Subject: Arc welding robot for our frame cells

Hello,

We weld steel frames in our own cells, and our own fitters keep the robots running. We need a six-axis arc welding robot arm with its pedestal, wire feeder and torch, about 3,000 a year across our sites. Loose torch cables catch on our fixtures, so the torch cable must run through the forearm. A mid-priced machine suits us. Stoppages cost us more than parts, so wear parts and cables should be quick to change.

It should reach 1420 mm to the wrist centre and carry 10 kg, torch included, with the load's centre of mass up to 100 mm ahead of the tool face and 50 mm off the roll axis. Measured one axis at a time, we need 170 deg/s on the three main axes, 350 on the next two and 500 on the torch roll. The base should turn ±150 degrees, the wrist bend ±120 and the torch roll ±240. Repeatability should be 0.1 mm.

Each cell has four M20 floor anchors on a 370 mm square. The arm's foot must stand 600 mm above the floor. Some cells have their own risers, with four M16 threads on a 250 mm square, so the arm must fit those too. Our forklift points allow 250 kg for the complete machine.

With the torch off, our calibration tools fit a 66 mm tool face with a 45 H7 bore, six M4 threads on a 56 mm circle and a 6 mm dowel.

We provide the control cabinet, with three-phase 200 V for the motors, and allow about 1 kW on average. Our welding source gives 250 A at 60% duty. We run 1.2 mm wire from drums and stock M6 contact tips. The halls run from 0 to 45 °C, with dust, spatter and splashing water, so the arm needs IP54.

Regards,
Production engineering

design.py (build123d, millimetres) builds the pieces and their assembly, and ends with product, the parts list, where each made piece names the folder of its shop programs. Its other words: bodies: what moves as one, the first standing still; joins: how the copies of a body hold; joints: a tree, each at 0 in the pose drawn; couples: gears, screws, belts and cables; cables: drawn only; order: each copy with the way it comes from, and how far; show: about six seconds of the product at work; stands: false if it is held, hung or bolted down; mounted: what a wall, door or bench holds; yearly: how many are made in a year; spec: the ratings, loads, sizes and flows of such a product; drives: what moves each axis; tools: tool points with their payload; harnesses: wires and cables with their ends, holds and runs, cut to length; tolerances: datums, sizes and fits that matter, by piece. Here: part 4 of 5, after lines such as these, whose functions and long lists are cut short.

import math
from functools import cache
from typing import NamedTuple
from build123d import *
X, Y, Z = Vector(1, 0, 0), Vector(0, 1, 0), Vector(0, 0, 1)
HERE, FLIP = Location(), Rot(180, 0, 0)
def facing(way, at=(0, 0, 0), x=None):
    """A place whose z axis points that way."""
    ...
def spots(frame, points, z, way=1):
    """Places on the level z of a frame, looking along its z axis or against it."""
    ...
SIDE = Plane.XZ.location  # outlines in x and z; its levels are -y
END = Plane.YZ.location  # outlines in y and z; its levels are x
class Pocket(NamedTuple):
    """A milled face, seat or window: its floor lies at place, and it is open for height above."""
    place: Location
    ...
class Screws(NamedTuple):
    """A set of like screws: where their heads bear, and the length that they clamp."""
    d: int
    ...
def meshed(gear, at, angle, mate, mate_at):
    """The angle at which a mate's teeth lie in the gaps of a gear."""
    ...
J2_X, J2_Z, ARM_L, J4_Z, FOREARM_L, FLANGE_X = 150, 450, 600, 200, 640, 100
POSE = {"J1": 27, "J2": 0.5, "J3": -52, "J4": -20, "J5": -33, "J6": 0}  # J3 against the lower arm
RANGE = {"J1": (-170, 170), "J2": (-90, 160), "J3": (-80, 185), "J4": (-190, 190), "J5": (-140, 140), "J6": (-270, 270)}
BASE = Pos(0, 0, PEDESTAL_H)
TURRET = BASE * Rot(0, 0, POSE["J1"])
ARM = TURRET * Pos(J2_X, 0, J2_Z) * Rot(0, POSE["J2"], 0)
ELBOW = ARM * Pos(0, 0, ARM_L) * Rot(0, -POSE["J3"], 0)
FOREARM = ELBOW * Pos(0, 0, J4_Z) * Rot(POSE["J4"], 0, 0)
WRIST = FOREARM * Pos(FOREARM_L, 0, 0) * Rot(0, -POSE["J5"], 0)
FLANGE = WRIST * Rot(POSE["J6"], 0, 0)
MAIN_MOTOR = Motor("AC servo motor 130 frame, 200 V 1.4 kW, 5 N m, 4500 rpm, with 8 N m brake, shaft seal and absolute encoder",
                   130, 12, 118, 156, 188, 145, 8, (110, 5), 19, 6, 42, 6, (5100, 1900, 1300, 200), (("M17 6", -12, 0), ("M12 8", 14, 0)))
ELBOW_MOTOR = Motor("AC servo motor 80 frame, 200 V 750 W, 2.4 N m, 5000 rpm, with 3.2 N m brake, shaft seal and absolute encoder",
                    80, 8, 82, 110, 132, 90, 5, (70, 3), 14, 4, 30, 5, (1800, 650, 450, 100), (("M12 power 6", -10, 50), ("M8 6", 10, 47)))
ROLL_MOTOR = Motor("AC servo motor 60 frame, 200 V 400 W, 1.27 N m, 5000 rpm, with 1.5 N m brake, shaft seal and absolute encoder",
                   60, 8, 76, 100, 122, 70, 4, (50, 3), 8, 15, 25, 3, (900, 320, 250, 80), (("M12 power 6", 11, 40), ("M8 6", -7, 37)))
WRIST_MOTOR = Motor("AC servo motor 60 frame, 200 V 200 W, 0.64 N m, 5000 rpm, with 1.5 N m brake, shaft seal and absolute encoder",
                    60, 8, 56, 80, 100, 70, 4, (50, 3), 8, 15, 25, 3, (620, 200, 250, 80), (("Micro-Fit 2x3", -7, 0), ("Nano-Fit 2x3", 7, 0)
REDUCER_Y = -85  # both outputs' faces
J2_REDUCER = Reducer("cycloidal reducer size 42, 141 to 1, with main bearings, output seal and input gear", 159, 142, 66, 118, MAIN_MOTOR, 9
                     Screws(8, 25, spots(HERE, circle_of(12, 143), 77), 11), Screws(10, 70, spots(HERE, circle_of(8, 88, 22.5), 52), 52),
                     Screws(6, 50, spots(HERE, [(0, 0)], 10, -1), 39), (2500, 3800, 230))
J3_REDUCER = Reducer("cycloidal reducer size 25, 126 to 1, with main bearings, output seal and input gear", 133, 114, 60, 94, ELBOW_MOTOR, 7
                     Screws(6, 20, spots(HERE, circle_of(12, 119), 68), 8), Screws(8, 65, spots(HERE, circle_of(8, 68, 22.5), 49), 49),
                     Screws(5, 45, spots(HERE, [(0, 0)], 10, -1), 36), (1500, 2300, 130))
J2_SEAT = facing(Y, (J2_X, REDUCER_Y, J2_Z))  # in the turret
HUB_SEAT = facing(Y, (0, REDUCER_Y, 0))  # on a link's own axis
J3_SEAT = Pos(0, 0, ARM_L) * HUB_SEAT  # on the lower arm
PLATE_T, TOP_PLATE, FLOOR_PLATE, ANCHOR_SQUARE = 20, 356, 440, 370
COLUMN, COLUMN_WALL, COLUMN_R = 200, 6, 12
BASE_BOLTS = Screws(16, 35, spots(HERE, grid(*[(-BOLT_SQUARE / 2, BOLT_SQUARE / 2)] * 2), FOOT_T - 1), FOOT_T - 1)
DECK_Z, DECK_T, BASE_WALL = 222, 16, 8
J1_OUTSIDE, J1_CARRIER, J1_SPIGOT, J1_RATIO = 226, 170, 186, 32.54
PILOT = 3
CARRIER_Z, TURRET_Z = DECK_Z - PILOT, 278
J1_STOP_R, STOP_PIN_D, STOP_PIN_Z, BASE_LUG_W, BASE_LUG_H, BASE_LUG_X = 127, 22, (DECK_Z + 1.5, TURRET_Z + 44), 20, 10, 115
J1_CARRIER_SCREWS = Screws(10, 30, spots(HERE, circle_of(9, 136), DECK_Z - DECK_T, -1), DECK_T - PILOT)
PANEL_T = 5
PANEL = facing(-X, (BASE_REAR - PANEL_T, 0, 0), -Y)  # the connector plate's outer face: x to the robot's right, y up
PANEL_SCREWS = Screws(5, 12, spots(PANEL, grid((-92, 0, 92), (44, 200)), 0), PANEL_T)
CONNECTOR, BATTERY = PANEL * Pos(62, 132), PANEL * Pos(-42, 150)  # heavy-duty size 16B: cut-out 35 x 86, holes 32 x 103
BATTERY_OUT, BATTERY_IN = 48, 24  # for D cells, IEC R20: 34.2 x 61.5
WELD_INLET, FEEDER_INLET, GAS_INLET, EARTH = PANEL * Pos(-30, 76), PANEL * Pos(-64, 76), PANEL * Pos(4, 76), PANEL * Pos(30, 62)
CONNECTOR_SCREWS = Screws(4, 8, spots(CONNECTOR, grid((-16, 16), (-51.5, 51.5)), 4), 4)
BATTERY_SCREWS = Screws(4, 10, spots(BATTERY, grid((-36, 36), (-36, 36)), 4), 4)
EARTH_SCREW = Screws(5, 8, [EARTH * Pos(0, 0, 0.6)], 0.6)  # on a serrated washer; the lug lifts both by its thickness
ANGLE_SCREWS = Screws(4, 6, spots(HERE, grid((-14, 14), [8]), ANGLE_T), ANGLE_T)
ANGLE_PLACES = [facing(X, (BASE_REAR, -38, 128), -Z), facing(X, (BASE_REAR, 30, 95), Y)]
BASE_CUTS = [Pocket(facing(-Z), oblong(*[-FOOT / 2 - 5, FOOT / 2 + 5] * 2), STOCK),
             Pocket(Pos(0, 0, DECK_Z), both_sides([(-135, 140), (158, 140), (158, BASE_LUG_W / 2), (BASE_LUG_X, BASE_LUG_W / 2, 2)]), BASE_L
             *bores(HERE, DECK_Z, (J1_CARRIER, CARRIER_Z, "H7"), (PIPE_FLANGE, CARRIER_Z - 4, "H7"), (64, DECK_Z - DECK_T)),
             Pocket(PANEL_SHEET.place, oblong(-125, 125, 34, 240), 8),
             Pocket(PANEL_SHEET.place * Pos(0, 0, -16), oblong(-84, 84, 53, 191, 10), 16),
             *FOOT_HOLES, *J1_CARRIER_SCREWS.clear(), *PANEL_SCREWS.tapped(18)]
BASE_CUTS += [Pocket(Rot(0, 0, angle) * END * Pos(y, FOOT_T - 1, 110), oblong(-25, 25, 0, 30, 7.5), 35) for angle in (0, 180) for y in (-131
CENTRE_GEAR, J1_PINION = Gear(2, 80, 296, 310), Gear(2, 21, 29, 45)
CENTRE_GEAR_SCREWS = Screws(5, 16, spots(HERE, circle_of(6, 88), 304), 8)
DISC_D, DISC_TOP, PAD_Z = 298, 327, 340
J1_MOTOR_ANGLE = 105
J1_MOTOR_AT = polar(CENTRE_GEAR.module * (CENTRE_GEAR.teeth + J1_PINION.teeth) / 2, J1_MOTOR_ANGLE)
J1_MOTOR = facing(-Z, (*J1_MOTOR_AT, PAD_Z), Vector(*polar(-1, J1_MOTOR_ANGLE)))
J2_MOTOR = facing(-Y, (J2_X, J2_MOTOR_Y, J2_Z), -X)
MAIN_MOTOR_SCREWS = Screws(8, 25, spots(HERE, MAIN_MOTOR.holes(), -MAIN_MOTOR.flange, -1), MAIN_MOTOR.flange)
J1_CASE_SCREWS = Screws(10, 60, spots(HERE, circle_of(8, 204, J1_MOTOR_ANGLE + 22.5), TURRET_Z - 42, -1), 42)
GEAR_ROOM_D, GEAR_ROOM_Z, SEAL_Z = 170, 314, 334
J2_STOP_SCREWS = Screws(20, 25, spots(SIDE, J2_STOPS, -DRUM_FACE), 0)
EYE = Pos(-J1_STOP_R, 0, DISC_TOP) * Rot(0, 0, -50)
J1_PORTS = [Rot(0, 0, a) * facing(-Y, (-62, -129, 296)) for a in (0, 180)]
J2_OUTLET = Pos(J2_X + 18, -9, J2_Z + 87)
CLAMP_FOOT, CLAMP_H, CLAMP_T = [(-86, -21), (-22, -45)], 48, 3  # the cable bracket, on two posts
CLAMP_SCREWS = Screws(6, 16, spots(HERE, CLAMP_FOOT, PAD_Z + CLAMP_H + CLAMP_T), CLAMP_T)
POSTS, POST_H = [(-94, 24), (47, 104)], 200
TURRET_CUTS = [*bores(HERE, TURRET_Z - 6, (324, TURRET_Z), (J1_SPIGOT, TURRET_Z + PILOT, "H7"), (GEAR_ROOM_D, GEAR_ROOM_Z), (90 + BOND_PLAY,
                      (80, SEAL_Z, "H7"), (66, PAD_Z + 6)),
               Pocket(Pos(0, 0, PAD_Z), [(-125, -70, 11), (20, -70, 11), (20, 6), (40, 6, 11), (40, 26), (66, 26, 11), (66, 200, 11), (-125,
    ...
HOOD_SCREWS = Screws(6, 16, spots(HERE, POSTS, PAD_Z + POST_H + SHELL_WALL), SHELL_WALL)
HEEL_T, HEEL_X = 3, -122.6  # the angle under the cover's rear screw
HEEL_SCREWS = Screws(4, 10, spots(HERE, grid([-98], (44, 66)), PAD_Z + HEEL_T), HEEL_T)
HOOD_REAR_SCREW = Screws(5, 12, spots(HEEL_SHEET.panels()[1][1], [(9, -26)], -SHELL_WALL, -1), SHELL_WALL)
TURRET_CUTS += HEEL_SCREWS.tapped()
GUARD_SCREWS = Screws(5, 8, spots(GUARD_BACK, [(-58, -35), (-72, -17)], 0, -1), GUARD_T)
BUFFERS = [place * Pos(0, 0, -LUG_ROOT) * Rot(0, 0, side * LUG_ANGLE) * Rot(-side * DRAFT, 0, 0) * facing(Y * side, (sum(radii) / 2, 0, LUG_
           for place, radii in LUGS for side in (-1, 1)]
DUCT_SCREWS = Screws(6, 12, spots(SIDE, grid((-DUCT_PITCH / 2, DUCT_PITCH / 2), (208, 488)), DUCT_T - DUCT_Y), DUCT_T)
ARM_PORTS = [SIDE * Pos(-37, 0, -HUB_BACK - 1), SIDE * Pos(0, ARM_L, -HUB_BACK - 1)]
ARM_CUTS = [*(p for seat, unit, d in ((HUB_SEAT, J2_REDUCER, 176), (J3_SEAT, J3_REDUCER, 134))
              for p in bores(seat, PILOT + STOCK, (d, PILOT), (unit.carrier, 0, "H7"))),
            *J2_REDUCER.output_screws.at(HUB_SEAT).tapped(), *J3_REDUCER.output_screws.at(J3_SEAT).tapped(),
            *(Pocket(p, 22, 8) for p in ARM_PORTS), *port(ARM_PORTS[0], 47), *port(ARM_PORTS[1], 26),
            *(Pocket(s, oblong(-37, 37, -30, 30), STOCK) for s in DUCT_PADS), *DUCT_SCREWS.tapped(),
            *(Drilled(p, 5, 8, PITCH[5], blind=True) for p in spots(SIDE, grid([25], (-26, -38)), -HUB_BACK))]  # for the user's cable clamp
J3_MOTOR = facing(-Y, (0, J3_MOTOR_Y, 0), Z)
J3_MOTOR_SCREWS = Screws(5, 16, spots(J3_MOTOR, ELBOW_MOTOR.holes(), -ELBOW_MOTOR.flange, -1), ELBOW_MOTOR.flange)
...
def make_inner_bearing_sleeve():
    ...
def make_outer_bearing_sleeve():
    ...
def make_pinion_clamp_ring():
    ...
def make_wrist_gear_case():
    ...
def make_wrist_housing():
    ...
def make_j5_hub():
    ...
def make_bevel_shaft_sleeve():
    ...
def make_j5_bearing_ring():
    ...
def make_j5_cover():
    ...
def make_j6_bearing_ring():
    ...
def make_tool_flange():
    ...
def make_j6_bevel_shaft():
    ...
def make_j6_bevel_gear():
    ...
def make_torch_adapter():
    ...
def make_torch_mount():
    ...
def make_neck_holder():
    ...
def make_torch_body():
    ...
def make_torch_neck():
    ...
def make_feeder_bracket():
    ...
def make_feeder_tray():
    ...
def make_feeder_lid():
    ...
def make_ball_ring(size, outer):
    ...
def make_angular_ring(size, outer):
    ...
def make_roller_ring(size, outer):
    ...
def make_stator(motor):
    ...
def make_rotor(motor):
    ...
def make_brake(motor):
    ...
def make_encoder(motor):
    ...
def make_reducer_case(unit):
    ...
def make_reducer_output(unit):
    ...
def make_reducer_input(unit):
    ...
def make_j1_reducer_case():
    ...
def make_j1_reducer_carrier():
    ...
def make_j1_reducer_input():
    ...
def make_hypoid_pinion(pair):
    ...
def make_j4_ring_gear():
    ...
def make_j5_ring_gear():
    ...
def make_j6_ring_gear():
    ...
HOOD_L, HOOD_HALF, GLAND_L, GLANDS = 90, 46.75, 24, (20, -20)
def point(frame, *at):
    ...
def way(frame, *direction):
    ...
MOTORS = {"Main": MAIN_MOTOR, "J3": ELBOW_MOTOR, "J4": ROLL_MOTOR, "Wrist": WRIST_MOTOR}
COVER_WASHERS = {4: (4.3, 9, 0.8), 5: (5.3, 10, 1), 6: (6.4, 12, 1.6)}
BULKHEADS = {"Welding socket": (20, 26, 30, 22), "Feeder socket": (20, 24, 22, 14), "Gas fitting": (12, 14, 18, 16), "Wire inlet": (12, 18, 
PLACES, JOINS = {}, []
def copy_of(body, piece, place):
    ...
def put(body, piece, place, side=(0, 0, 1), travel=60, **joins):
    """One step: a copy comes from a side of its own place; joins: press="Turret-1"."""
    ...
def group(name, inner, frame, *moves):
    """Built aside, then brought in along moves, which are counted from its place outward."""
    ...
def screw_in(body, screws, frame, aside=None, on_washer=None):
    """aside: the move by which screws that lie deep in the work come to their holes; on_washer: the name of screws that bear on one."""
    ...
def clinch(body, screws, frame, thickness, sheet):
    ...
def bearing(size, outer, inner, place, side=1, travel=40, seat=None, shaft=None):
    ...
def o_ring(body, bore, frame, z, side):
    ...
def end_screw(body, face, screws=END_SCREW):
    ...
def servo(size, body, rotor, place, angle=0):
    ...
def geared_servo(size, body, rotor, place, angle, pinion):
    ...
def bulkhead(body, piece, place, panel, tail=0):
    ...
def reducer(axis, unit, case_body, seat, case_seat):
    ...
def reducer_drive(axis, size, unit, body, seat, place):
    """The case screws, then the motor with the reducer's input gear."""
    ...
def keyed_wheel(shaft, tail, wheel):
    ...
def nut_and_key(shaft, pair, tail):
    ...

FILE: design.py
def wrist_pinion(axis, pair, tail, wheel):
    """Its bearings go on from the tail and are preloaded on the bench; then it is screwed into mesh.
    The clamp ring is tightened to 35 N m with medium thread lock, as the warm case slackens it."""
    shaft, name = f"{axis} pinion shaft", f"{axis} hypoid pinion-1"
    built, fitted = group(shaft, [put(shaft, f"{axis} hypoid pinion", tail), bearing("Bearing 7001", "forearm", shaft, tail * Pos(0, 0, pair.between[1]), -1, 100, shaft=name),
                                  put(shaft, "Inner bearing sleeve", tail, (0, 0, -1), 90), put("forearm", "Outer bearing sleeve", tail, (0, 0, -1), 90),
                                  bearing("Bearing 7001", "forearm", shaft, tail * Pos(0, 0, pair.between[0]) * FLIP, shaft=name), *nut_and_key(shaft, pair, tail)], tail, (0, 0, -135))
    return [built, {**fitted, "lead": pair.lead, "at": point(tail)}, put("forearm", "Pinion clamp ring", tail, (0, 0, -1), glue="Wrist gear case-1"),
            *keyed_wheel(shaft, tail, wheel)]


def pedestal():
    """MAG fillet welds, painted as one."""
    order = [{"put": [copy_of("base", "Floor plate", HERE)]}, put("base", "Column", Pos(0, 0, PLATE_T), weld="Floor plate-1"),
             *(put("base", "Rib", Rot(0, 0, a) * Pos(COLUMN / 2, 0, PLATE_T), (1, 0, 0), weld="Column-1") for a in range(0, 360, 90)),
             put("base", "Top plate", BASE, weld="Column-1")]
    JOINS.extend([f"Rib-{k}", plate, "weld"] for k in range(1, 5) for plate in ("Floor plate-1", "Top plate-1"))
    return order


def j1_unit():
    """The sleeve's upper bearing is pressed on flush with its end, on the bench; its outer ring then slides into the turret, with retaining compound."""
    JOINS.append(["Bearing 6814 outer ring-1", "Turret-1", "glue"])
    drive = [{"put": [copy_of("turret", "J1 reducer case", TURRET), copy_of("base", "J1 reducer carrier", BASE), copy_of("J1 centre gear", "J1 reducer input sleeve", TURRET)]},
             o_ring("turret", J1_CARRIER + 6, TURRET, TURRET_Z + PILOT, 1), o_ring("base", 84, BASE, CARRIER_Z, -1),
             put("J1 centre gear", "J1 centre gear", TURRET), *screw_in("J1 centre gear", CENTRE_GEAR_SCREWS, TURRET),
             bearing("Bearing 6814", "turret", "J1 centre gear", TURRET * Pos(0, 0, GEAR_ROOM_Z), shaft="J1 reducer input sleeve-1")]
    return [put("turret", "Turret", TURRET), put("turret", "Pipe seal", TURRET * Pos(0, 0, SEAL_Z) * FLIP, travel=70, press="Turret-1"),
            *group("J1 reducer", drive, TURRET, (0, 0, -80)), *screw_in("turret", J1_CASE_SCREWS, TURRET),
            put("turret", "J1 stop pin", TURRET * Pos(-J1_STOP_R, 0), (0, 0, -1), press="Turret-1"),
            put("base", "J1 cable pipe", BASE, (0, 0, -1), 140), put("base", "Base", BASE, (0, 0, -1), 80), *screw_in("base", J1_CARRIER_SCREWS, BASE)]


def base_bolts():
    """They come in under the turret from the corners."""
    names = screw_in("base", BASE_BOLTS, BASE)[0]["put"]
    return [{"put": [name], "path": [[0, 0, BASE_BOLTS.length + 5], [2 * seat.position.X, 2 * seat.position.Y, 0]]} for name, seat in zip(names, BASE_BOLTS.seats)]


def connector_panel():
    brackets = [step for place in ANGLE_PLACES for step in (put("base", "Base cable bracket", BASE * place), *screw_in("base", ANGLE_SCREWS, BASE * place))]
    return [put("base", "Connector plate", BASE), *brackets,
            {"put": [copy_of("base", piece, BASE * CONNECTOR) for piece in ("Connector housing", "Connector hood")], "from": way(PANEL), "travel": 40},
            *screw_in("base", CONNECTOR_SCREWS, BASE), put("base", "Battery box", BASE * BATTERY), *screw_plastic("base", BATTERY_SCREWS, BASE),
            put("base", "Earth lock washer", BASE * EARTH), *screw_in("base", EARTH_SCREW, BASE, on_washer="Earth screw"),
            *(step for piece, place in (("Welding socket", WELD_INLET), ("Feeder socket", FEEDER_INLET), ("Gas fitting", GAS_INLET)) for step in bulkhead("base", piece, BASE * place, PANEL_T))]

def j1_motor():
    place = TURRET * J1_MOTOR
    angle = J1_MOTOR_ANGLE + 180 - meshed(CENTRE_GEAR, (0, 0), 0, J1_PINION, J1_MOTOR_AT)
    return [*group("J1 motor", [servo("Main", "turret", "J1 rotor", place, angle), put("J1 rotor", "J1 pinion", place * Rot(0, 0, angle)),
                                *end_screw("J1 rotor", place * Pos(0, 0, J1_PINION.end), Screws(6, 16, [Pos(0, 0, 2)], 5))], place, (0, 0, -80)),
            *screw_in("turret", MAIN_MOTOR_SCREWS, place)]


def turret_brackets():
    bracket = [put("turret", "Turret cable bracket", TURRET), *clinch("turret", GUARD_SCREWS, TURRET, CLAMP_T, "Turret cable bracket-1")]
    angle = [put("turret", "Cover angle", TURRET), *clinch("turret", HOOD_REAR_SCREW, TURRET, HEEL_T, "Cover angle-1")]
    return [*(put("turret", "Bracket post", p) for p in spots(TURRET, CLAMP_FOOT, PAD_Z)), *group("cable bracket", bracket, TURRET, (0, 0, 60)),
            *screw_in("turret", CLAMP_SCREWS._replace(seats=CLAMP_SCREWS.seats[:1]), TURRET), put("turret", "Guard post", TURRET * CLAMP_SCREWS.seats[1]),
            *group("cover angle", angle, TURRET, (0, 0, 60)), *screw_in("turret", HEEL_SCREWS, TURRET)]


def lower_arm():
    return [put("lower arm", "Lower arm", ARM), *(put("lower arm", "Grease plug", ARM * p) for p in ARM_PORTS),
            *(put("lower arm", "Stop buffer", ARM * p, travel=10, glue="Lower arm-1") for p in BUFFERS),
            *reducer("J2", J2_REDUCER, "turret", ARM * HUB_SEAT, TURRET * J2_SEAT), *reducer("J3", J3_REDUCER, "elbow", ARM * J3_SEAT, ELBOW * HUB_SEAT)]


def elbow():
    return [put("elbow", "Elbow housing", ELBOW), put("elbow", "Grease plug", ELBOW * J4_PORT), put("elbow", "Drain plug", ELBOW * J3_DRAIN),
            put("elbow", "Cover stay", ELBOW * STAY_AT, (0, 1, 0)), *screw_in("elbow", STAY_SCREWS, ELBOW), *screw_in("elbow", J3_STOP_SCREWS, ELBOW)]


def j4_gears():
    """The pinion in its carrier; then the spindle, built and shimmed on the bench, comes into mesh from the front."""
    axis, root, tail, shaft = ELBOW * J4_AXIS, FOREARM * END, ELBOW * J4_TAIL, "J4 pinion shaft"
    fits = {"seat": "J4 pinion carrier-1", "shaft": "J4 hypoid pinion-1"}
    carrier = [put("elbow", "J4 pinion carrier", ELBOW), bearing("Bearing 7201", "elbow", shaft, tail * Pos(0, 0, J4_HYPOID.between[1]), **fits),
               put(shaft, "J4 hypoid pinion", tail, travel=70), put(shaft, "J4 bearing sleeve", tail, (0, 0, -1)),
               bearing("Bearing 7201", "elbow", shaft, tail * Pos(0, 0, J4_HYPOID.between[0]) * FLIP, **fits), *nut_and_key(shaft, J4_HYPOID, tail), *keyed_wheel(shaft, tail, "J4 wheel"),
               *(put("elbow", "Dowel", p, press="J4 pinion carrier-1") for p in spots(ELBOW, PAN_DOWELS, CARRIER_UNDER + 6, -1)),
               put("elbow", "J4 gear pan", ELBOW, (0, 0, -1)), put("elbow", "Drain plug", ELBOW * J4_DRAIN)]
    spindle = [put("forearm", "J4 hub", root), put("forearm", "Flange dowel", root * ROOT_DOWEL * Pos(0, 0, -6), press="J4 hub-1"),
               bearing("J4 roller bearing", "elbow", "forearm", axis * Pos(0, 0, J4_BEARING_X), -1), put("forearm", "Shim 80", root * Pos(0, 0, J4_BEARING_X) * FLIP),
               put("forearm", "J4 ring gear", root, (0, 0, -1)), put("forearm", "J4 cable pipe", root, (0, 0, -1)), *screw_in("forearm", J4_GEAR_SCREWS, root)]
    return [*group("J4 carrier", carrier, ELBOW, (0, 0, -56), (0, 120, 0)), *screw_in("elbow", PAN_SCREWS, ELBOW),
            *group("J4 spindle", spindle, axis, (0, 0, 90)), put("elbow", "J4 bearing ring", axis), *screw_in("elbow", J4_RING_SCREWS, axis),
            put("elbow", "J4 seal", axis * Pos(0, 0, 197) * FLIP, (0, 0, -1), press="J4 bearing ring-1")]


def j4_drive():
    angle = meshed(J4_WHEEL, J4_WHEEL_AT, 0, J4_PINION, J4_MOTOR_AT) - 180
    return [put("elbow", "J4 rear cap", ELBOW * J4_AXIS, (0, 0, -1), 30), *screw_in("elbow", J4_CAP_SCREWS, ELBOW * J4_AXIS),
            put("elbow", "Pipe seal", ELBOW * J4_AXIS * Pos(0, 0, BARREL_REAR - 8), (0, 0, -1), press="J4 rear cap-1"),
            *group("J4 motor", geared_servo("J4", "elbow", "J4 rotor", ELBOW * J4_MOTOR, angle, "J4 pinion"), ELBOW, (0, 0, -40)),
            *screw_in("elbow", SMALL_MOTOR_SCREWS, ELBOW * J4_MOTOR), put("elbow", "Elbow cable bracket", ELBOW, travel=180), *screw_in("elbow", TIE_SCREWS, ELBOW)]


def wrist():
    roll, bend = WRIST * END, WRIST * SIDE
    flange = FLANGE * END
    spindle = [put("flange", "Tool flange", flange), bearing("Wrist roller bearing", "wrist", "flange", roll * Pos(0, 0, J6_BEARING_X), -1),
               put("flange", "Key 4x4x10", flange * SPINDLE_KEY.place), put("flange", "J6 bevel gear", flange, (0, 0, -1), press="Tool flange-1"),
               put("flange", "Shaft circlip", flange * Pos(0, 0, BEVEL_SEAT - SNAP_GROOVE), (0, 0, -1), snap="Tool flange-1")]
    shaft = "J6 bevel shaft"
    hub = [put("wrist", "J5 hub", bend), bearing("Bearing 30202", "wrist", shaft, bend * Pos(0, 0, CROSS_LAND[0]) * FLIP, seat="J5 hub-1"),
           put(shaft, "Shim 15", bend * Pos(0, 0, CROSS_SEATS[0]) * FLIP), put(shaft, shaft, bend, (0, 0, -1)), put(shaft, "Bevel shaft sleeve", bend),
           bearing("Bearing 30202", "wrist", shaft, bend * Pos(0, 0, CROSS_LAND[1]), seat="J5 hub-1")]
    return [put("wrist", "Wrist housing", WRIST), put("wrist", "J6 rear seal", roll * Pos(0, 0, NOSE_REAR + 2), press="Wrist housing-1"),
            *group("J6 spindle", spindle, roll, (0, 0, 60)), put("wrist", "J6 bearing ring", roll), *screw_in("wrist", J6_RING_SCREWS, roll),
            put("wrist", "J6 seal", roll * Pos(0, 0, 94) * FLIP, (0, 0, -1), press="J6 bearing ring-1"),
            *group("J5 hub", hub, bend, (0, 0, 40)), *screw_in("wrist", J5_HUB_SCREWS, bend), *(put("wrist", "Drain plug", WRIST * p) for p in WRIST_PORTS)]


def wrist_unit():
    axis, bend = FOREARM * J5_AXIS, WRIST * SIDE
    return [put("forearm", "Wrist gear case", FOREARM), bearing("Wrist roller bearing", "forearm", "wrist", axis * Pos(0, 0, J5_BEARING_AT), -1),
            put("forearm", "J5 bearing ring", axis, (0, 0, -1)), *screw_in("forearm", J5_RING_SCREWS, axis),
            put("forearm", "J5 seal", axis * Pos(0, 0, 49), (0, 0, -1), press="J5 bearing ring-1"), *group("wrist", wrist(), axis, (0, 0, -70)),
            put("wrist", "Shim 50", bend * Pos(0, 0, 70)), put("wrist", "J5 ring gear", bend), *screw_in("wrist", J5_GEAR_SCREWS, bend),
            put("J6 bevel shaft", "Shim 15", bend * Pos(0, 0, CROSS_SEATS[1])), put("J6 bevel shaft", "J6 ring gear", bend, press="J6 bevel shaft-1"),
            *end_screw("J6 bevel shaft", bend * Pos(0, 0, CROSS_HEXAGON[1]), CROSS_SCREW),
            put("wrist", "End cap", bend * Pos(0, 0, DISC_FLOOR - END_CAP_T), (0, 0, -1), press="Wrist housing-1"),
            *wrist_pinion("J5", J5_HYPOID, FOREARM * J5_TAIL, "J5 wheel"), *wrist_pinion("J6", J6_HYPOID, FOREARM * J6_TAIL, "J6 wheel"),
            put("forearm", "J5 cover", axis), *screw_in("forearm", J5_COVER_SCREWS, axis), put("forearm", "Grease plug", FOREARM * CASE_PORT, travel=14),
            put("forearm", "Drain plug", FOREARM * CASE_DRAIN)]


def forearm():
    j5_angle = meshed(J5_WHEEL, J5_WHEEL_AT, 0, WRIST_PINION, J5_MOTOR_AT)
    shaft_angle = meshed(WRIST_WHEEL, J6_WHEEL_AT, 0, WRIST_PINION, SHAFT_AT)
    j6_angle = meshed(WRIST_WHEEL, SHAFT_AT, shaft_angle, WRIST_PINION, J6_MOTOR_AT)
    shaft, body = FOREARM * SHAFT_LINE * Rot(0, 0, shaft_angle), "J6 drive shaft"
    lay_shaft = [put(body, "J6 drive shaft", shaft), put(body, "Key 2x2x8", shaft * DRIVE_SHAFT_KEYS[0].place),
                 put(body, "Wrist wheel", shaft * Pos(0, 0, J6_MOTOR_X + 15), (0, 0, -1)), put(body, "Spacer", shaft * Pos(0, 0, J6_MOTOR_X + 10), (0, 0, -1)),
                 bearing("Bearing 688", "forearm", body, shaft * Pos(0, 0, J6_MOTOR_X + 5), -1, shaft="J6 drive shaft-1")]
    j5_motor = geared_servo("Wrist", "forearm", "J5 rotor", FOREARM * J5_MOTOR, j5_angle - 90, "Wrist pinion")
    lid = [put("forearm", "J6 gear lid", FOREARM), put("forearm", "Drive shaft seal", shaft * Pos(0, 0, BRACKET_END) * FLIP, press="J6 gear lid-1")]
    j6_drive = [put("forearm", "J6 motor bracket", FOREARM),
                *group("J6 motor", geared_servo("Wrist", "forearm", "J6 rotor", FOREARM * J6_MOTOR, j6_angle - 90, "Wrist pinion"), FOREARM, (-50, 0, 0)),
                *screw_in("forearm", WRIST_MOTOR_SCREWS, FOREARM * J6_MOTOR), *group("J6 drive shaft", lay_shaft, FOREARM, (50, 0, 0)),
                *group("J6 gear lid", lid, FOREARM, (180, 0, 0)), *screw_in("forearm", LID_SCREWS, FOREARM), *(put("forearm", "Drain plug", FOREARM * p) for p in BRACKET_PORTS)]
    return [put("forearm", "Forearm", FOREARM), *group("J5 motor", j5_motor, FOREARM, (-31, 0, 0), (0, -90, 0)), *screw_in("forearm", WRIST_MOTOR_SCREWS, FOREARM * J5_MOTOR),
            *group("J6 drive", j6_drive, FOREARM, (-26, 0, 0), (0, -90, 0)),
            *(put("forearm", "Dowel", FOREARM * p, press="Forearm-1") for p in spots(SIDE, BRACKET_DOWELS, -BRACKET_SEAT - 6)), *screw_in("forearm", BRACKET_SCREWS, FOREARM),
            put("forearm", "Grease plug", FOREARM * HATCH), put("forearm", "Grommet", FOREARM * GROMMET, snap="Forearm-1"),
            put("forearm", "Drive shaft seal", shaft * Pos(0, 0, FOREARM_END - 8.5), press="Forearm-1"),
            bearing("Bearing 688", "forearm", body, shaft * Pos(0, 0, FOREARM_END - 5), seat="Forearm-1"), *end_screw("forearm", FOREARM * KEEPER, KEEPER_SCREW),
            put(body, "Spacer", shaft * Pos(0, 0, FOREARM_END)),
            put(body, "Key 2x2x8", shaft * DRIVE_SHAFT_KEYS[1].place), put(body, "Wrist pinion", shaft * Pos(0, 0, SPUR_X)), *end_screw(body, shaft * Pos(0, 0, SPUR_X + SPUR_W)),
            *(put("forearm", "Dowel", FOREARM * p, press="Forearm-1") for p in spots(END, DOWELS, FOREARM_END - 6)),
            *group("wrist unit", wrist_unit(), FOREARM, (40, 0, 0)), *screw_in("forearm", CASE_SCREWS_IN, FOREARM), *screw_in("forearm", CASE_SCREWS_OUT, FOREARM, aside=-Y)]


def torch():
    axis = FLANGE * END
    end = axis * NECK_END
    neck = [put("flange", "Torch neck", axis), {"put": [copy_of("flange", "Neck sleeve", axis)], "along": "Torch neck-1"},
            {"put": [copy_of("flange", "Neck liner", axis)], "in_place": "threaded"},
            put("flange", "Tip holder", end), put("flange", "Contact tip", end), put("flange", "Gas nozzle", end)]
    body = [put("flange", "Torch body", axis), put("flange", "Dowel", axis * NECK_KEY, press="Torch body-1"), o_ring("flange", 10, axis, NECK_START, 1),
            {"put": [copy_of("flange", "Swivel stem", axis), copy_of("wrist", "Swivel sleeve", axis)], "from": way(axis, *-Z), "travel": 20}]
    holder = [put("flange", "Neck holder", axis), *group("torch body", body, axis, (0, 0, -60))]
    JOINS.extend([["Torch body-1", "Neck holder-1", "press"], ["Neck holder-1", "Torch mount-1", "press"], ["Torch neck-1", "Torch body-1", "clamp"]])
    mount = [put("flange", "Torch mount", axis), *group("neck holder", holder, axis, (0, 0, -200)), put("flange", "Set screw, thread lock", axis * HOLDER_SCREW),
             *group("torch neck", neck, axis, (0, 0, 150)), *screw_in("flange", PINCH_SCREW, axis)]
    return [put("flange", "Flange dowel", axis * TOOL_DOWEL * Pos(0, 0, -6), press="Tool flange-1"), put("flange", "Torch adapter", axis), *screw_in("flange", TOOL_SCREWS, axis),
            put("flange", "Dowel", axis * MOUNT_DOWEL * Pos(0, 0, -6), press="Torch adapter-1"),
            *group("torch", mount, axis, (0, 0, 40)), *screw_in("flange", MOUNT_SCREWS, axis)]


def feeder():
    frame = ELBOW * FEEDER
    tray = [put("elbow", "Feeder tray", frame), *clinch("elbow", FEEDER_LID_SCREWS, frame, TRAY_T, "Feeder tray-1"),
            *bulkhead("elbow", "Wire inlet", frame * WIRE_INLET, TRAY_T, GUIDE_L), put("elbow", "Wire drive", frame, travel=200), *screw_in("elbow", DRIVE_SCREWS, frame),
            *(step for piece, place in (("Feeder socket", FEEDER_SOCKET), ("Gas fitting", GAS_VALVE)) for step in bulkhead("elbow", piece, frame * place, TRAY_T))]
    bracket = [put("elbow", "Feeder bracket", frame), *clinch("elbow", TRAY_SCREWS, frame, CHANNEL_T, "Feeder bracket-1")]
    return [*group("feeder bracket", bracket, frame, (0, 0, 60)), *screw_in("elbow", CHANNEL_SCREWS, ELBOW),
            *group("feeder", tray, frame, (0, 0, 60)), *screw_in("elbow", TRAY_SCREWS, frame)]


def screw_plastic(body, screws, frame):
    raised = screws._replace(seats=[seat * Pos(0, 0, COVER_WASHERS[screws.d][2]) for seat in screws.seats])
    return [*(put(body, f"Cover washer M{screws.d}", frame * seat) for seat in screws.seats), *screw_in(body, raised, frame, on_washer="Cover screw")]


def covers():
    return [put("forearm", "Forearm gasket", FOREARM * SEAM, travel=80), put("forearm", "Forearm cover", FOREARM * SEAM, travel=80, glue="Forearm gasket-1"),
            *screw_in("forearm", SIDE_COVER_SCREWS, FOREARM),
            put("elbow", "J3 motor cover", ELBOW, (0, 1, 0), 190), *screw_plastic("elbow", CAP_SCREWS, ELBOW),
            put("elbow", "J4 motor cover", ELBOW, (0, 1, 0), 130), *screw_in("elbow", BOX_SCREWS, ELBOW),
            put("elbow", "Feeder lid", ELBOW * FEEDER, travel=190), *screw_in("elbow", FEEDER_LID_SCREWS, ELBOW * FEEDER),
            put("turret", "Turret cover", TURRET, travel=240), *screw_plastic("turret", HOOD_SCREWS, TURRET), *screw_plastic("turret", HOOD_REAR_SCREW, TURRET),
            put("turret", "Cable guard", TURRET, travel=170), *screw_in("turret", GUARD_SCREWS, TURRET)]


# Flat joints of the gear rooms get liquid gasket, and the rooms are filled with grease through their plugs; neither is a piece
PANEL_GROUP, PANEL_FITTED = group("connector panel", connector_panel(), PANEL, (0, 0, 140))
ORDER = [*pedestal(), *group("J1 unit", j1_unit(), BASE, (0, 0, 60)), *base_bolts(),
         PANEL_GROUP, *j1_motor(),
         put("turret", "Eye bolt", TURRET * EYE), *(put("turret", "Grease plug", TURRET * p) for p in (*J1_PORTS, J2_OUTLET)), *screw_in("turret", J2_STOP_SCREWS, TURRET),
         *turret_brackets(), *group("lower arm", lower_arm(), TURRET, (0, -80, 0)),
         *reducer_drive("J2", "Main", J2_REDUCER, "turret", TURRET * J2_SEAT, TURRET * J2_MOTOR), *screw_in("turret", MAIN_MOTOR_SCREWS, TURRET * J2_MOTOR),
         *(put("turret", "Cover post", p) for p in spots(TURRET, POSTS, PAD_Z)),
         *group("elbow", elbow(), ELBOW, (0, 80, 0)),
         *reducer_drive("J3", "J3", J3_REDUCER, "elbow", ELBOW * HUB_SEAT, ELBOW * J3_MOTOR), *screw_in("elbow", J3_MOTOR_SCREWS, ELBOW),
         *j4_gears(), *group("forearm", forearm(), FOREARM, (40, 0, 0)), *screw_in("forearm", ROOT_SCREWS, FOREARM * END), *j4_drive(),
         put("elbow", "Cable clip", ELBOW * WEB_CLIP), *screw_in("elbow", WEB_CLIP_SCREW, ELBOW),
         put("lower arm", "Arm cable cover", ARM, (0, -1, 0)), *screw_in("lower arm", DUCT_SCREWS, ARM), *feeder(),
         PANEL_FITTED, *screw_in("base", PANEL_SCREWS, BASE), *torch(), *covers()]


# ================================================================ motion

def hinge(name, on, moves, frame, *axis):
    limits = {"range": [end - POSE[name] for end in RANGE[name]]} if name in RANGE else {}
    return {"name": name, "type": "hinge", "on": on, "moves": moves, "at": point(frame), "axis": way(frame, *axis), **limits}


def shaft_on(on, name, frame):
    return hinge(name, on, name, frame)


JOINTS = [hinge("J1", "base", "turret", TURRET * Pos(0, 0, 250), 0, 0, 1), hinge("J2", "turret", "lower arm", ARM, 0, 1, 0), hinge("J3", "lower arm", "elbow", ELBOW, 0, -1, 0),
          hinge("J4", "elbow", "forearm", FOREARM * Pos(J4_BEARING_X, 0, 0), 1, 0, 0), hinge("J5", "forearm", "wrist", WRIST, 0, -1, 0),
          hinge("J6", "wrist", "flange", FLANGE * Pos(FLANGE_X, 0, 0), 1, 0, 0),
          shaft_on("turret", "J1 centre gear", TURRET * Pos(0, 0, GEAR_ROOM_Z)), shaft_on("turret", "J1 rotor", TURRET * J1_MOTOR * FLIP),
          shaft_on("turret", "J2 rotor", TURRET * J2_MOTOR * FLIP), shaft_on("elbow", "J3 rotor", ELBOW * J3_MOTOR * FLIP),
          shaft_on("elbow", "J4 pinion shaft", ELBOW * J4_TAIL), shaft_on("elbow", "J4 rotor", ELBOW * J4_MOTOR),
          shaft_on("forearm", "J5 pinion shaft", FOREARM * J5_TAIL), shaft_on("forearm", "J5 rotor", FOREARM * J5_MOTOR),
          shaft_on("wrist", "J6 bevel shaft", WRIST * SIDE), shaft_on("forearm", "J6 pinion shaft", FOREARM * J6_TAIL),
          shaft_on("forearm", "J6 drive shaft", FOREARM * SHAFT_LINE * Pos(0, 0, SPUR_X)), shaft_on("forearm", "J6 rotor", FOREARM * J6_MOTOR)]
J1_SPUR, J4_SPUR, WRIST_SPUR, BEVEL = CENTRE_GEAR.teeth / J1_PINION.teeth, J4_WHEEL.teeth / J4_PINION.teeth, WRIST_WHEEL.teeth / WRIST_PINION.teeth, SPINDLE_TEETH / CROSS_TEETH
J5_SPUR = J5_WHEEL.teeth / WRIST_PINION.teeth
# In all: J1 124, J2 141, J3 126, J4 60, J5 75 and J6 47.2 to 1.
# J5 carries the J6 ring gear along, and the J6 motor turns to make up for it; the couples give each train with the other axis at rest
COUPLES = [{"follows": follows, "drive": drive, "ratio": ratio, "between": [a, b], **({"unit": True} if unit else {})} for follows, drive, ratio, a, b, unit in (
    ("J1 centre gear", "J1", -J1_RATIO, "J1 reducer input sleeve-1", "J1 reducer carrier-1", True),
    ("J1 rotor", "J1 centre gear", -J1_SPUR, "J1 pinion-1", "J1 centre gear-1", False),
    ("J2 rotor", "J2", J2_REDUCER.ratio, "J2 reducer input gear-1", "J2 reducer output-1", True),
    ("J3 rotor", "J3", J3_REDUCER.ratio, "J3 reducer input gear-1", "J3 reducer output-1", True),
    ("J4 pinion shaft", "J4", J4_HYPOID.ratio, "J4 hypoid pinion-1", "J4 ring gear-1", False),
    ("J4 rotor", "J4 pinion shaft", -J4_SPUR, "J4 pinion-1", "J4 wheel-1", False),
    ("J5 pinion shaft", "J5", -J5_HYPOID.ratio, "J5 hypoid pinion-1", "J5 ring gear-1", False),
    ("J5 rotor", "J5 pinion shaft", -J5_SPUR, "Wrist pinion-1", "J5 wheel-1", False),
    ("J6 bevel shaft", "J6", -BEVEL, "J6 bevel shaft-1", "J6 bevel gear-1", False),
    ("J6 pinion shaft", "J6 bevel shaft", -J6_HYPOID.ratio, "J6 hypoid pinion-1", "J6 ring gear-1", False),
    ("J6 drive shaft", "J6 pinion shaft", -WRIST_SPUR, "Wrist pinion-3", "J6 wheel-1", False),
    ("J6 rotor", "J6 drive shaft", -WRIST_SPUR, "Wrist pinion-2", "Wrist wheel-1", False))]
# Rated: motor torque x ratio x efficiency (cycloidal 0.8, hypoid 0.65). Peak: what the gearing bears at start and stop.
DRIVES = [{"joint": joint, "by": [f"{size} motor stator-{k}", f"{size} motor rotor-{k}"], "rated": rated, "peak": peak, "speed": speed, "brake": True}
          for joint, size, k, rated, peak, speed in (("J1", "Main", 1, 490, 1200, 210), ("J2", "Main", 2, 560, 1030, 190), ("J3", "J3", 1, 240, 610, 210),
                                                     ("J4", "J4", 1, 48, 120, 400), ("J5", "Wrist", 1, 31, 70, 400), ("J6", "Wrist", 2, 18, 45, 600))]
DRIVES[5]["with"] = "J5"


# ================================================================ wiring
# All supplies come from the controller's cabinet and the welding source, which stand apart:
#   200 V three-phase from six servo amplifiers: J1 and J2 8 A (24 A peak), J3 4.5 A, J4 2.6 A, J5 and J6 1.6 A, harness Motors
#   24 V from the brake outputs, which the stop circuit opens together with the amplifiers' contactor: 0.3 to 0.9 A a brake, harness Motors
#   5 V, 0.2 A for each encoder and its serial pair from the axis card; 6 V backup from the battery box, through two splices to all six
#   welding current 250 A at 60% duty or 350 A at 30%, to 34 V; 24 V, 3.5 A for the wire drive, its encoder and gas valve, harness Welding

def end(on, by, place, **more):
    return {"on": on, "by": by, "at": point(place), "out": way(place), **more}


def tie(copy, frame, at, along, **more):
    return {**({"tie": copy} if copy else {}), "at": point(frame, *at), "along": way(frame, *along), **more}


def sleeved(*via):
    return {"via": list(via), "cover": "grey sleeve"}


def led(frame, *points):
    return [point(frame, *p) for p in points]

def motor_harness():
    """One tree, as it is replaced: it is drawn up the J1 pipe before the base's panel, the clip and the arm's cover go on."""
    ends = {name: end("Connector plate-1", f"heavy-duty {pins}", BASE * CONNECTOR * Pos(0, y, -18) * FLIP, drawn="Connector housing-1", amps=amps)
            for name, pins, y, amps in (("signal", 36, 22, 4), ("power", 30, -4, 10), ("main power", 6, -28, 40))}
    ends["battery"] = end("Battery box-1", "lead", BASE * BATTERY * Pos(0, 0, -BATTERY_IN) * FLIP)
    ends |= {f"{net} splice": {"by": "splice", "at": point(BASE, -58, y, 160), "along": way(BASE, *-Y)} for net, y in (("+6V", 14), ("0V", -20))}
    wires = [["+6V", "battery.1", "+6V splice.1", "AWG24 red flex", 0.06], ["0V", "battery.2", "0V splice.1", "AWG24 black flex", 0.06]]
    cables, contacts = [], {"power": iter(range(1, 31)), "main power": iter(range(1, 7))}
    for k, (motor, copy, place, leaves, size, amps, brake) in enumerate((
            (MAIN_MOTOR, "Main motor brake-1", TURRET * J1_MOTOR, Z, "AWG16", 8, 0.9),
            (MAIN_MOTOR, "Main motor brake-2", TURRET * J2_MOTOR, Z, "AWG16", 8, 0.9),
            (ELBOW_MOTOR, "J3 motor brake-1", ELBOW * J3_MOTOR, Z, "AWG18", 4.5, 0.5),
            (ROLL_MOTOR, "J4 motor brake-1", ELBOW * J4_MOTOR, Z, "AWG20", 2.6, 0.3),
            (WRIST_MOTOR, "Wrist motor brake-1", FOREARM * J5_MOTOR, -Z, "AWG20", 1.6, 0.3),
            (WRIST_MOTOR, "Wrist motor brake-2", FOREARM * J6_MOTOR, Z, "AWG20", 1.6, 0.3))):
        axis = f"J{k + 1}"
        for name, (plug, *seat) in zip(("power", "encoder"), motor.sockets):
            ends[f"{axis} {name}"] = end(copy, plug, place * motor.socket(*seat), row=way(place, *Y), exit=way(place, *leaves), keyed="by the lead's length")
        cores = (("U", "red", amps), ("V", "white", amps), ("W", "black", amps), ("PE", "green-yellow", 0), ("brake+", "brown", brake), ("brake-", "blue", brake))
        for pin, (net, colour, load) in enumerate(cores, 1):
            module = "main power" if motor is MAIN_MOTOR and pin <= 3 else "power"
            wires.append([f"{axis} {net}", f"{module}.{next(contacts[module])}", f"{axis} power.{pin}", f"{size} {colour} PTFE", load])
        wires += [[net, f"{net} splice.1", f"signal.{6 * k + pin}", f"AWG26 {colour} flex", 0.01] for net, pin, colour in (("+6V", 3, "red"), ("0V", 4, "black"))]  # crimped with the core
        cores = (("+5V", "red", 0.2), ("0V", "black", 0.2), ("+6V", "pink", 0.01), ("0V", "grey", 0.01), (f"{axis} data+", "green", 0.02), (f"{axis} data-", "yellow", 0.02))
        cables.append({"kind": "6x0.14 screened robot cable, twisted pairs", "d": 5, "from": "signal", "to": f"{axis} encoder",
                       "cores": [[net, str(6 * k + pin), str(pin), colour, load] for pin, (net, colour, load) in enumerate(cores, 1)]})
    holds = {"foot": tie("Base cable bracket-1", BASE, (-30, -53, 128), X, after=PANEL_BUILT),
             "over J1": tie("Turret cable bracket-1", TURRET, (11, -2, 372), Z), "guard": tie("Turret cable bracket-1", TURRET, (-70, -63, 395), GUARD_WAY),
             "loop start": tie(None, TURRET, (-84, -105, 368), (0, -0.85, -0.5)), "loop end": tie(None, ARM, (0, -168, 70), (0, -0.1, 1)),
             "arm foot": tie("Arm cable cover-1", ARM, (0, -175, 110), (0, -0.17, 1)), "arm head": tie("Arm cable cover-1", ARM, (0, -182, 546), (0, 0.17, 1)),
             "elbow": tie("Elbow cable bracket-1", ELBOW, (66, -48, 126), Y), "behind J4": tie("Elbow cable bracket-1", ELBOW, (68, 41, 162), Z),
             "web": {"by": "Cable clip-1", "at": point(ELBOW * WEB_CLIP, 0, CLIP_REACH, CLIP_RISE), "along": way(ELBOW * WEB_CLIP, *-X)},
             "forearm": {"by": "Grommet-1", "at": point(FOREARM * GROMMET, 0, 0, -FOREARM_WALL / 2), "along": way(FOREARM * GROMMET)}}
    runs = [["battery", 50, "+6V splice", 36, "0V splice", 65, "signal"], ["signal", 72, "foot"], ["power", 65, "foot"], ["main power", 75, "foot"],
            sleeved("foot", 550, *led(BASE, (30, -70, 118), (75, -45, 85), (60, -5, 65), (20, -5, 95), (10, 4, 160), (10, 4, 280)), "over J1"),
            sleeved("over J1", 100, "J1 power"), ["over J1", 110, "J1 encoder"],
            sleeved("over J1", 210, *led(TURRET, (30, 12, 430), (52, 50, 455), (58, 90, 460)), "J2 power"), ["over J1", 205, *led(TURRET, (34, 14, 412), (64, 50, 432)), "J2 encoder"],
            sleeved("over J1", 150, *led(TURRET, (0, -8, 412), (-30, -26, 420)), "guard"),
            sleeved("guard", 52, "loop start"),
            {"via": ["loop start", 485, *led(TURRET, (-55, -170, 340), (0, -185, 328), (90, -180, 330), (150, -178, 370), (165, -175, 430)), "loop end"], "cover": "grey conduit 23"},
            sleeved("loop end", 41, "arm foot"),
            sleeved("arm foot", 442, *led(ARM, (0, -188, 200), (0, -188, 490)), "arm head"),
            sleeved("arm head", 455, *led(ELBOW, (10, -178, 20), (18, -168, 80), (55, -152, 140), (116, -132, 180), (168, -112, 178), (192, -92, 145), (182, -72, 108)), "web"),
            sleeved("web", 128, *led(ELBOW, (112, -66, 76), (80, -74, 94), (67, -70, 118)), "elbow"),
            *(sleeved("elbow", length, *led(ELBOW, (58, -12, 122), (48, 0, 98), (38, 0, 68), (x + 8, 6, 52)), f"J3 {name}") for name, x, length in (("power", 10, 160), ("encoder", -10, 180))),
            *(sleeved("elbow", length, *led(ELBOW, (58, -10, 124), (52, y, 92)), f"J4 {name}") for name, y, length in (("power", 13, 140), ("encoder", 30, 165))),
            sleeved("elbow", 115, *led(ELBOW, (66, 15, 128)), "behind J4"),
            sleeved("behind J4", 395, *led(ELBOW, (74, 34, 192), (94, 22, 212), (125, 12, 217)), *led(FOREARM, (200, -2, 21), (250, 0, 27), (300, -2, 28)), "forearm"),
            *(["forearm", length, *led(FOREARM, (350, y + 4, 32), (385, y, 38)), f"J5 {name}"] for name, y, length in (("power", -61, 107), ("encoder", -75, 122))),
            ["forearm", 58, "J6 power"], ["forearm", 69, "J6 encoder"]]
    return {"name": "Motors", "after": "@J4 motor", "ends": ends, "holds": holds, "runs": runs, "wires": wires, "cables": cables}


WELD_AMPS = round(250 * math.sqrt(0.6))
GUARD_WAY, PANEL_BUILT = (-0.53, -0.71, -0.45), "Panel nut M12-1"
FEEDER_CORES = [[net, str(pin), str(pin), colour, amps] for pin, (net, colour, amps) in enumerate((
    ("drive+", "red", 3.5), ("drive-", "black", 3.5), ("valve+", "brown", 0.3), ("valve-", "blue", 0.3), ("tacho+", "pink", 0.02), ("tacho-", "grey", 0.02), ("pulse", "white", 0.01)), 1)]
FEEDER_CABLE, GAS_HOSE = {"kind": "7x0.75 robot cable", "d": 8.1, "cores": FEEDER_CORES}, {"kind": "white PU hose 6x4", "d": 6}


def bulkhead_end(piece, copy, by, place, outside=False, **more):
    _, _, length, inside = BULKHEADS[piece]
    return end(f"{piece}-{copy}", by, place * (Pos(0, 0, length) if outside else Pos(0, 0, -inside) * FLIP), **more)


def welding_harness():
    feeder = ELBOW * FEEDER
    ends = {"current": bulkhead_end("Welding socket", 1, "screw", BASE * WELD_INLET, after=PANEL_BUILT),
            "control": bulkhead_end("Feeder socket", 1, "solder", BASE * FEEDER_INLET, pitch=2, after=PANEL_BUILT),
            "gas": bulkhead_end("Gas fitting", 1, "fitting", BASE * GAS_INLET, after=PANEL_BUILT),
            "stud": end("Wire drive-1", "ring M10", feeder * POWER_STUD * Pos(0, 0, 14), out=way(feeder, *-X), row=way(feeder, *-Z), after="Wire drive-1"),
            "feeder": bulkhead_end("Feeder socket", 2, "M17 7", feeder * FEEDER_SOCKET, True), "valve": bulkhead_end("Gas fitting", 2, "fitting", feeder * GAS_VALVE, True)}
    holds = {"foot": tie("Base cable bracket-2", BASE, (-30, 30, 81), X, after=PANEL_BUILT),
             "over J1": tie("Turret cable bracket-1", TURRET, (-12, -2, 372), Z, after="Turret cable bracket-1"),
             "guard": tie("Turret cable bracket-1", TURRET, (-87, -52, 396), GUARD_WAY),
             "arm foot": tie("Arm cable cover-1", ARM, (0, -196, 108), (0, -0.17, 1)), "arm head": tie("Arm cable cover-1", ARM, (0, -202, 548), (0, 0.1, 1)),
             "fork": tie(None, feeder, (-385, -58, 45), (1, 0, 0.35)), "channel": tie("Feeder bracket-1", feeder, (-290, -12, 10), X, after="Feeder bracket-1")}
    loop = led(ELBOW, (-20, -200, 15), (-90, -150, 15), (-135, -95, -60), (-200, -65, -160), (-290, -60, -178), (-335, -55, -110), (-380, -58, 20))
    runs = [["current", 57, "foot"], ["control", 79, "foot"], ["gas", 78, "foot"],
            ["foot", 590, *led(BASE, (25, 55, 70), (70, 60, 90), (60, 30, 130), (10, 18, 165), (-11, -7, 260)), "over J1"],
            ["over J1", 139, *led(TURRET, (-24, -2, 412), (-55, -18, 420)), "guard"],
            {"via": ["guard", 645, *led(TURRET, (-112, -110, 372), (-92, -200, 335), (1, -218, 298), (96, -215, 295), (165, -212, 343), (182, -210, 415), (160, -198, 500)), "arm foot"],
             "cover": "ties"},
            {"via": ["arm foot", 446, *led(ARM, (0, -211, 200), (0, -211, 490)), "arm head"], "cover": "ties"},
            {"via": ["arm head", 750, *loop, "fork"], "cover": "ties"}, ["fork", 59, "feeder"], ["fork", 120, "valve"],
            ["fork", 135, *led(feeder, (-352, -48, 46), (-322, -22, 16)), "channel"], ["channel", 232, "stud"]]
    return {"name": "Welding", "after": "@feeder", "ends": ends, "holds": holds, "runs": runs, "wires": [["weld+", "current.1", "stud.1", "50 mm2 black silicone flex", WELD_AMPS]],
            "cables": [{**FEEDER_CABLE, "from": "control", "to": "feeder"}, {**GAS_HOSE, "from": "gas", "to": "valve"}]}


def lead(name, start, finish, length, points, cable, **more):
    return {"name": name, "ends": {"a": start, "b": finish}, "runs": [["a", length, *points, "b"]], "cables": [{**cable, "from": "a", "to": "b"}], **more}


def floor_lead(name, start, length, points, cable):
    """It hangs down the pedestal and goes on in the floor's duct."""
    return lead(name, start, {"by": "open", "at": [*points[-1][:2], 1], "out": [0, 0, 1]}, length, points, cable)


def torch_cable():
    """It ends on the swivel's sleeve, which stands still while J6 turns the stem; the neck comes out without it."""
    drive, swivel = ELBOW * FEEDER * facing(X, (10, 0, WIRE_Z)), FLANGE * facing(-X, (SWIVEL_START, 0, 0))
    ends = {"drive": end("Wire drive-1", "screw", drive * Pos(9.5, 0)), "drive hose": end("Wire drive-1", "fitting", drive),
            "swivel": end("Swivel sleeve-1", "screw", swivel * Pos(9.5, 0), after="Swivel sleeve-1"), "swivel hose": end("Swivel sleeve-1", "fitting", swivel, after="Swivel sleeve-1")}
    holds = {"rear cuff": tie(None, drive, (5, 0, 40), Z), "front cuff": tie(None, swivel, (3, 0, 35), -Z)}
    runs = [["drive", 39, "rear cuff"], ["drive hose", 41, "rear cuff"], ["front cuff", 34, "swivel"], ["front cuff", 35.5, "swivel hose"],
            {"via": ["rear cuff", 712, *led(FOREARM, (200, 0, -4), (420, 6, 0), (560, 0, 14)), *led(WRIST, (20, 0, 0)), "front cuff"], "cover": "spiral"}]
    return {"name": "Torch", "after": "@torch", "ends": ends, "holds": holds, "runs": runs, "wires": [["weld+", "drive.1", "swivel.1", "50 mm2 black silicone flex", WELD_AMPS]],
            "cables": [{"kind": "black PA hose 6.5x5 with wire liner", "d": 6.5, "from": "drive hose", "to": "swivel hose"}]}


def hood_gland(k):
    return end("Connector hood-1", "lead", BASE * CONNECTOR * Pos(0, GLANDS[k], HOOD_L + GLAND_L))


HARNESSES = [
    motor_harness(), welding_harness(),
    lead("Wire drive", bulkhead_end("Feeder socket", 2, "solder", ELBOW * FEEDER * FEEDER_SOCKET, pitch=2), end("Wire drive-1", "lead", ELBOW * FEEDER * facing(-X, (-170, -44, 108))),
         97, [], FEEDER_CABLE, after="@feeder"),
    lead("Gas valve", bulkhead_end("Gas fitting", 2, "fitting", ELBOW * FEEDER * GAS_VALVE), end("Wire drive-1", "fitting", ELBOW * FEEDER * facing(-X, (-130, -26, 76))),
         120, [], GAS_HOSE, after="@feeder"),
    torch_cable(),
    floor_lead("Power cable", hood_gland(0), 815, [[-265, -66, 732], [-290, -75, 670], [-293, -80, 560], [-270, -85, 330], [-262, -85, 130]], {"kind": "black robot power cable", "d": 17}),
    floor_lead("Signal cable", hood_gland(1), 765, [[-255, -66, 695], [-270, -80, 640], [-268, -90, 560], [-250, -100, 330], [-243, -105, 130]], {"kind": "black robot signal cable", "d": 15}),
    floor_lead("Source cable", bulkhead_end("Welding socket", 1, "lead", BASE * WELD_INLET, True), 745, [[-185, 20, 660], [-222, -20, 590], [-232, -60, 450], [-238, -62, 130]],
               {"kind": "black welding cable", "d": 14.3}),
    {"name": "Earth", "wires": [["PE", "stud.1", "floor.1", "6 mm2 green-yellow flex"]],
     "ends": {"stud": end("Connector plate-1", "ring M5", BASE * EARTH, out=[0, -0.8, -0.6], row=[-1, 0, 0], after="Connector plate-1"),
              "floor": {"by": "open", "at": [-330, -150, 3], "out": [1, 0, 0]}},
     "runs": [{"via": ["stud", 789, [-135, -70, 638], [-195, -110, 600], [-222, -135, 520], [-230, -148, 300], [-238, -150, 50], "floor"], "dressed": True}]},
]
SPATTER_COVER = {"d": 44, "finish": "#4a4a4c plastic",
                 "through": [["elbow", point(ELBOW, *at), way(ELBOW, *along)] for at, along in (
                     ((26, -182, 84), (0.42, 0, 0.9)), ((100, -175, 157), (0.88, 0.25, 0.42)), ((182, -127, 160), (0.5, 0.75, -0.42)), ((188, -82, 120), (-0.35, 0.62, -0.72)))]}


# ================================================================ product

# Wider zones of position: the stop pin meets a cast lug; mastering takes up the lower arm's length; the J3 motor's pilot is bored with its reducer's seat
WIDER_ZONES = {("Turret", STOP_PIN_D): 0.2, ("Lower arm", J3_REDUCER.carrier): 0.15, ("Elbow housing", ELBOW_MOTOR.pilot[0]): 0.05}


def toleranced(name, cuts, datum):
    """The seats of bearings, seals and pilots are bored to IT7; pressed and large seats are drawn at their mean size."""
    seats = [{"at": point(c.place, 0, 0, c.height / 2), "d": c.shape, "size": "H7" if c.shape % 1 == 0 else "JS7",
              "position": WIDER_ZONES.get((name, c.shape), 0.03 if c.shape <= 100 else 0.1), "ra": 1.6}
             for c in cuts if isinstance(c, Pocket) and c.fit and c.height > 2]
    return {"general": "ISO 2768-mK", "datums": [datum], "features": seats}


TOLERANCES = {name: toleranced(name, cuts, datum) for name, cuts, datum in (
    ("Base", BASE_CUTS, [0, 100, DECK_Z]), ("Turret", TURRET_CUTS, [0, 110, TURRET_Z]), ("Lower arm", ARM_CUTS, [0, REDUCER_Y, 25]),
    ("Elbow housing", ELBOW_CUTS, [0, REDUCER_Y + J3_REDUCER.length, 45]), ("J4 pinion carrier", CARRIER_CUTS, [170, 25, BLOCK_Z]),
    ("Wrist gear case", GEAR_CASE_CUTS, [FOREARM_END, -50, 35]), ("Wrist housing", WRIST_CUTS, [0, -DISC_FACE, 51]))}


def placed(piece, shape):
    return [place * shape for place in PLACES[piece]]


if __name__ == "__main__":
    assembly = Compound(children=[
        *placed("Floor plate", make_floor_plate()),  # Floor plate
        *placed("Column", make_column()),  # Column
        *placed("Rib", make_rib()),  # Rib
        *placed("Top plate", make_top_plate()),  # Top plate
        *placed("Connector plate", make_connector_plate()),  # Connector plate
        *placed("Base", make_base()),  # Base
        *placed("Turret", make_turret()),  # Turret
        *placed("Lower arm", make_lower_arm()),  # Lower arm
        *placed("Elbow housing", make_elbow_housing()),  # Elbow housing
        *placed("Forearm", make_forearm()),  # Forearm
        *placed("Wrist gear case", make_wrist_gear_case()),  # Wrist gear case
        *placed("Wrist housing", make_wrist_housing()),  # Wrist housing
        *placed("Forearm cover", make_forearm_cover()),  # Forearm cover
        *placed("Turret cover", make_turret_cover()),  # Turret cover
        *placed("J3 motor cover", make_j3_motor_cover()),  # J3 motor cover
        *placed("Cable guard", make_cable_guard()),  # Cable guard
        *placed("Arm cable cover", make_arm_cable_cover()),  # Arm cable cover
        *placed("J4 motor cover", make_j4_motor_cover()),  # J4 motor cover
        *placed("Feeder bracket", make_feeder_bracket()),  # Feeder bracket
        *placed("Feeder tray", make_feeder_tray()),  # Feeder tray
        *placed("Feeder lid", make_feeder_lid()),  # Feeder lid
        *placed("Base cable bracket", make_base_cable_bracket()),  # Base cable bracket
        *placed("Turret cable bracket", make_turret_cable_bracket()),  # Turret cable bracket
        *placed("Elbow cable bracket", make_elbow_cable_bracket()),  # Elbow cable bracket
        *placed("J6 gear lid", make_j6_gear_lid()),  # J6 gear lid
        *placed("Cover angle", make_cover_angle()),  # Cover angle
        *placed("J4 gear pan", make_j4_gear_pan()),  # J4 gear pan
        *placed("J4 pinion carrier", make_j4_pinion_carrier()),  # J4 pinion carrier
        *placed("J4 bearing ring", make_j4_bearing_ring()),  # J4 bearing ring
        *placed("J4 rear cap", make_j4_rear_cap()),  # J4 rear cap
        *placed("J5 bearing ring", make_j5_bearing_ring()),  # J5 bearing ring
        *placed("J5 cover", make_j5_cover()),  # J5 cover
        *placed("Cover stay", make_cover_stay()),  # Cover stay
        *placed("J6 motor bracket", make_j6_motor_bracket()),  # J6 motor bracket
        *placed("J6 bearing ring", make_j6_bearing_ring()),  # J6 bearing ring
        *placed("Torch adapter", make_torch_adapter()),  # Torch adapter
        *placed("Torch mount", make_torch_mount()),  # Torch mount
        *placed("J1 cable pipe", make_j1_cable_pipe()),  # J1 cable pipe
        *placed("J4 cable pipe", make_j4_cable_pipe()),  # J4 cable pipe
        *placed("J4 hub", make_j4_hub()),  # J4 hub
        *placed("J5 hub", make_j5_hub()),  # J5 hub
        *placed("J6 drive shaft", make_j6_drive_shaft()),  # J6 drive shaft
        *placed("Tool flange", make_tool_flange()),  # Tool flange
        *placed("J1 centre gear", make_j1_centre_gear()),  # J1 centre gear
        *placed("J1 pinion", make_j1_pinion()),  # J1 pinion
        *placed("J4 pinion", make_j4_pinion()),  # J4 pinion
        *placed("J4 wheel", make_j4_wheel()),  # J4 wheel
        *placed("Wrist pinion", make_wrist_pinion()),  # Wrist pinion
        *placed("Wrist wheel", make_wrist_wheel()),  # Wrist wheel
        *placed("J6 bevel shaft", make_j6_bevel_shaft()),  # J6 bevel shaft
        *placed("J6 bevel gear", make_j6_bevel_gear()),  # J6 bevel gear
        *placed("Neck holder", make_neck_holder()),  # Neck holder
        *placed("Torch neck", make_torch_neck()),  # Torch neck
        *placed("Torch body", make_torch_body()),  # Torch body
        *placed("J1 stop pin", make_j1_stop_pin()),  # J1 stop pin
        *placed("J5 wheel", make_j5_wheel()),  # J5 wheel
        *placed("J6 wheel", make_j6_wheel()),  # J6 wheel
        *placed("J4 bearing sleeve", make_j4_bearing_sleeve()),  # J4 bearing sleeve
        *placed("Inner bearing sleeve", make_inner_bearing_sleeve()),  # Inner bearing sleeve
        *placed("Outer bearing sleeve", make_outer_bearing_sleeve()),  # Outer bearing sleeve
        *placed("Bevel shaft sleeve", make_bevel_shaft_sleeve()),  # Bevel shaft sleeve
        *placed("Pinion clamp ring", make_pinion_clamp_ring()),  # Pinion clamp ring
        *placed("Forearm gasket", make_forearm_gasket()),  # Forearm gasket
        *placed("Main motor stator", make_stator(MOTORS["Main"])),  # Main motor stator
        *placed("Main motor rotor", make_rotor(MOTORS["Main"])),  # Main motor rotor
        *placed("Main motor brake", make_brake(MOTORS["Main"])),  # Main motor brake
        *placed("Main motor encoder", make_encoder(MOTORS["Main"])),  # Main motor encoder
        *placed("J3 motor stator", make_stator(MOTORS["J3"])),  # J3 motor stator
        *placed("J3 motor rotor", make_rotor(MOTORS["J3"])),  # J3 motor rotor
        *placed("J3 motor brake", make_brake(MOTORS["J3"])),  # J3 motor brake
        *placed("J3 motor encoder", make_encoder(MOTORS["J3"])),  # J3 motor encoder
        *placed("J4 motor stator", make_stator(MOTORS["J4"])),  # J4 motor stator
        *placed("J4 motor rotor", make_rotor(MOTORS["J4"])),  # J4 motor rotor
        *placed("J4 motor brake", make_brake(MOTORS["J4"])),  # J4 motor brake
        *placed("J4 motor encoder", make_encoder(MOTORS["J4"])),  # J4 motor encoder
        *placed("Wrist motor stator", make_stator(MOTORS["Wrist"])),  # Wrist motor stator
        *placed("Wrist motor rotor", make_rotor(MOTORS["Wrist"])),  # Wrist motor rotor
        *placed("Wrist motor brake", make_brake(MOTORS["Wrist"])),  # Wrist motor brake
        *placed("Wrist motor encoder", make_encoder(MOTORS["Wrist"])),  # Wrist motor encoder
        *placed("J2 reducer case", make_reducer_case(J2_REDUCER)),  # J2 reducer case
        *placed("J2 reducer output", make_reducer_output(J2_REDUCER)),  # J2 reducer output
        *placed("J2 reducer input gear", make_reducer_input(J2_REDUCER)),  # J2 reducer input gear
        *placed("J3 reducer case", make_reducer_case(J3_REDUCER)),  # J3 reducer case
        *placed("J3 reducer output", make_reducer_output(J3_REDUCER)),  # J3 reducer output
        *placed("J3 reducer input gear", make_reducer_input(J3_REDUCER)),  # J3 reducer input gear
        *placed("J1 reducer case", make_j1_reducer_case()),  # J1 reducer case
        *placed("J1 reducer carrier", make_j1_reducer_carrier()),  # J1 reducer carrier
        *placed("J1 reducer input sleeve", make_j1_reducer_input()),  # J1 reducer input sleeve
        *placed("J4 ring gear", make_j4_ring_gear()),  # J4 ring gear
        *placed("J4 hypoid pinion", make_hypoid_pinion(J4_HYPOID)),  # J4 hypoid pinion
        *placed("J5 ring gear", make_j5_ring_gear()),  # J5 ring gear
        *placed("J5 hypoid pinion", make_hypoid_pinion(J5_HYPOID)),  # J5 hypoid pinion
        *placed("J6 ring gear", make_j6_ring_gear()),  # J6 ring gear
        *placed("J6 hypoid pinion", make_hypoid_pinion(J6_HYPOID)),  # J6 hypoid pinion
        *placed("Bearing 688 outer ring", make_ball_ring("688", outer=True)),  # Bearing 688 outer ring
        *placed("Bearing 6814 outer ring", make_ball_ring("6814", outer=True)),  # Bearing 6814 outer ring
        *placed("J4 roller bearing outer ring", make_roller_ring("J4", outer=True)),  # J4 roller bearing outer ring
        *placed("Wrist roller bearing outer ring", make_roller_ring("Wrist", outer=True)),  # Wrist roller bearing outer ring
        *placed("Bearing 688 inner ring", make_ball_ring("688", outer=False)),  # Bearing 688 inner ring
        *placed("Bearing 6814 inner ring", make_ball_ring("6814", outer=False)),  # Bearing 6814 inner ring
        *placed("J4 roller bearing inner ring", make_roller_ring("J4", outer=False)),  # J4 roller bearing inner ring
        *placed("Wrist roller bearing inner ring", make_roller_ring("Wrist", outer=False)),  # Wrist roller bearing inner ring
        *placed("Bearing 7001 outer ring", make_angular_ring("7001", outer=True)),  # Bearing 7001 outer ring
        *placed("Bearing 7001 inner ring", make_angular_ring("7001", outer=False)),  # Bearing 7001 inner ring
        *placed("Bearing 7201 outer ring", make_angular_ring("7201", outer=True)),  # Bearing 7201 outer ring
        *placed("Bearing 7201 inner ring", make_angular_ring("7201", outer=False)),  # Bearing 7201 inner ring
        *placed("Bearing 30202 outer ring", make_angular_ring("30202", outer=True)),  # Bearing 30202 outer ring
        *placed("Bearing 30202 inner ring", make_angular_ring("30202", outer=False)),  # Bearing 30202 inner ring
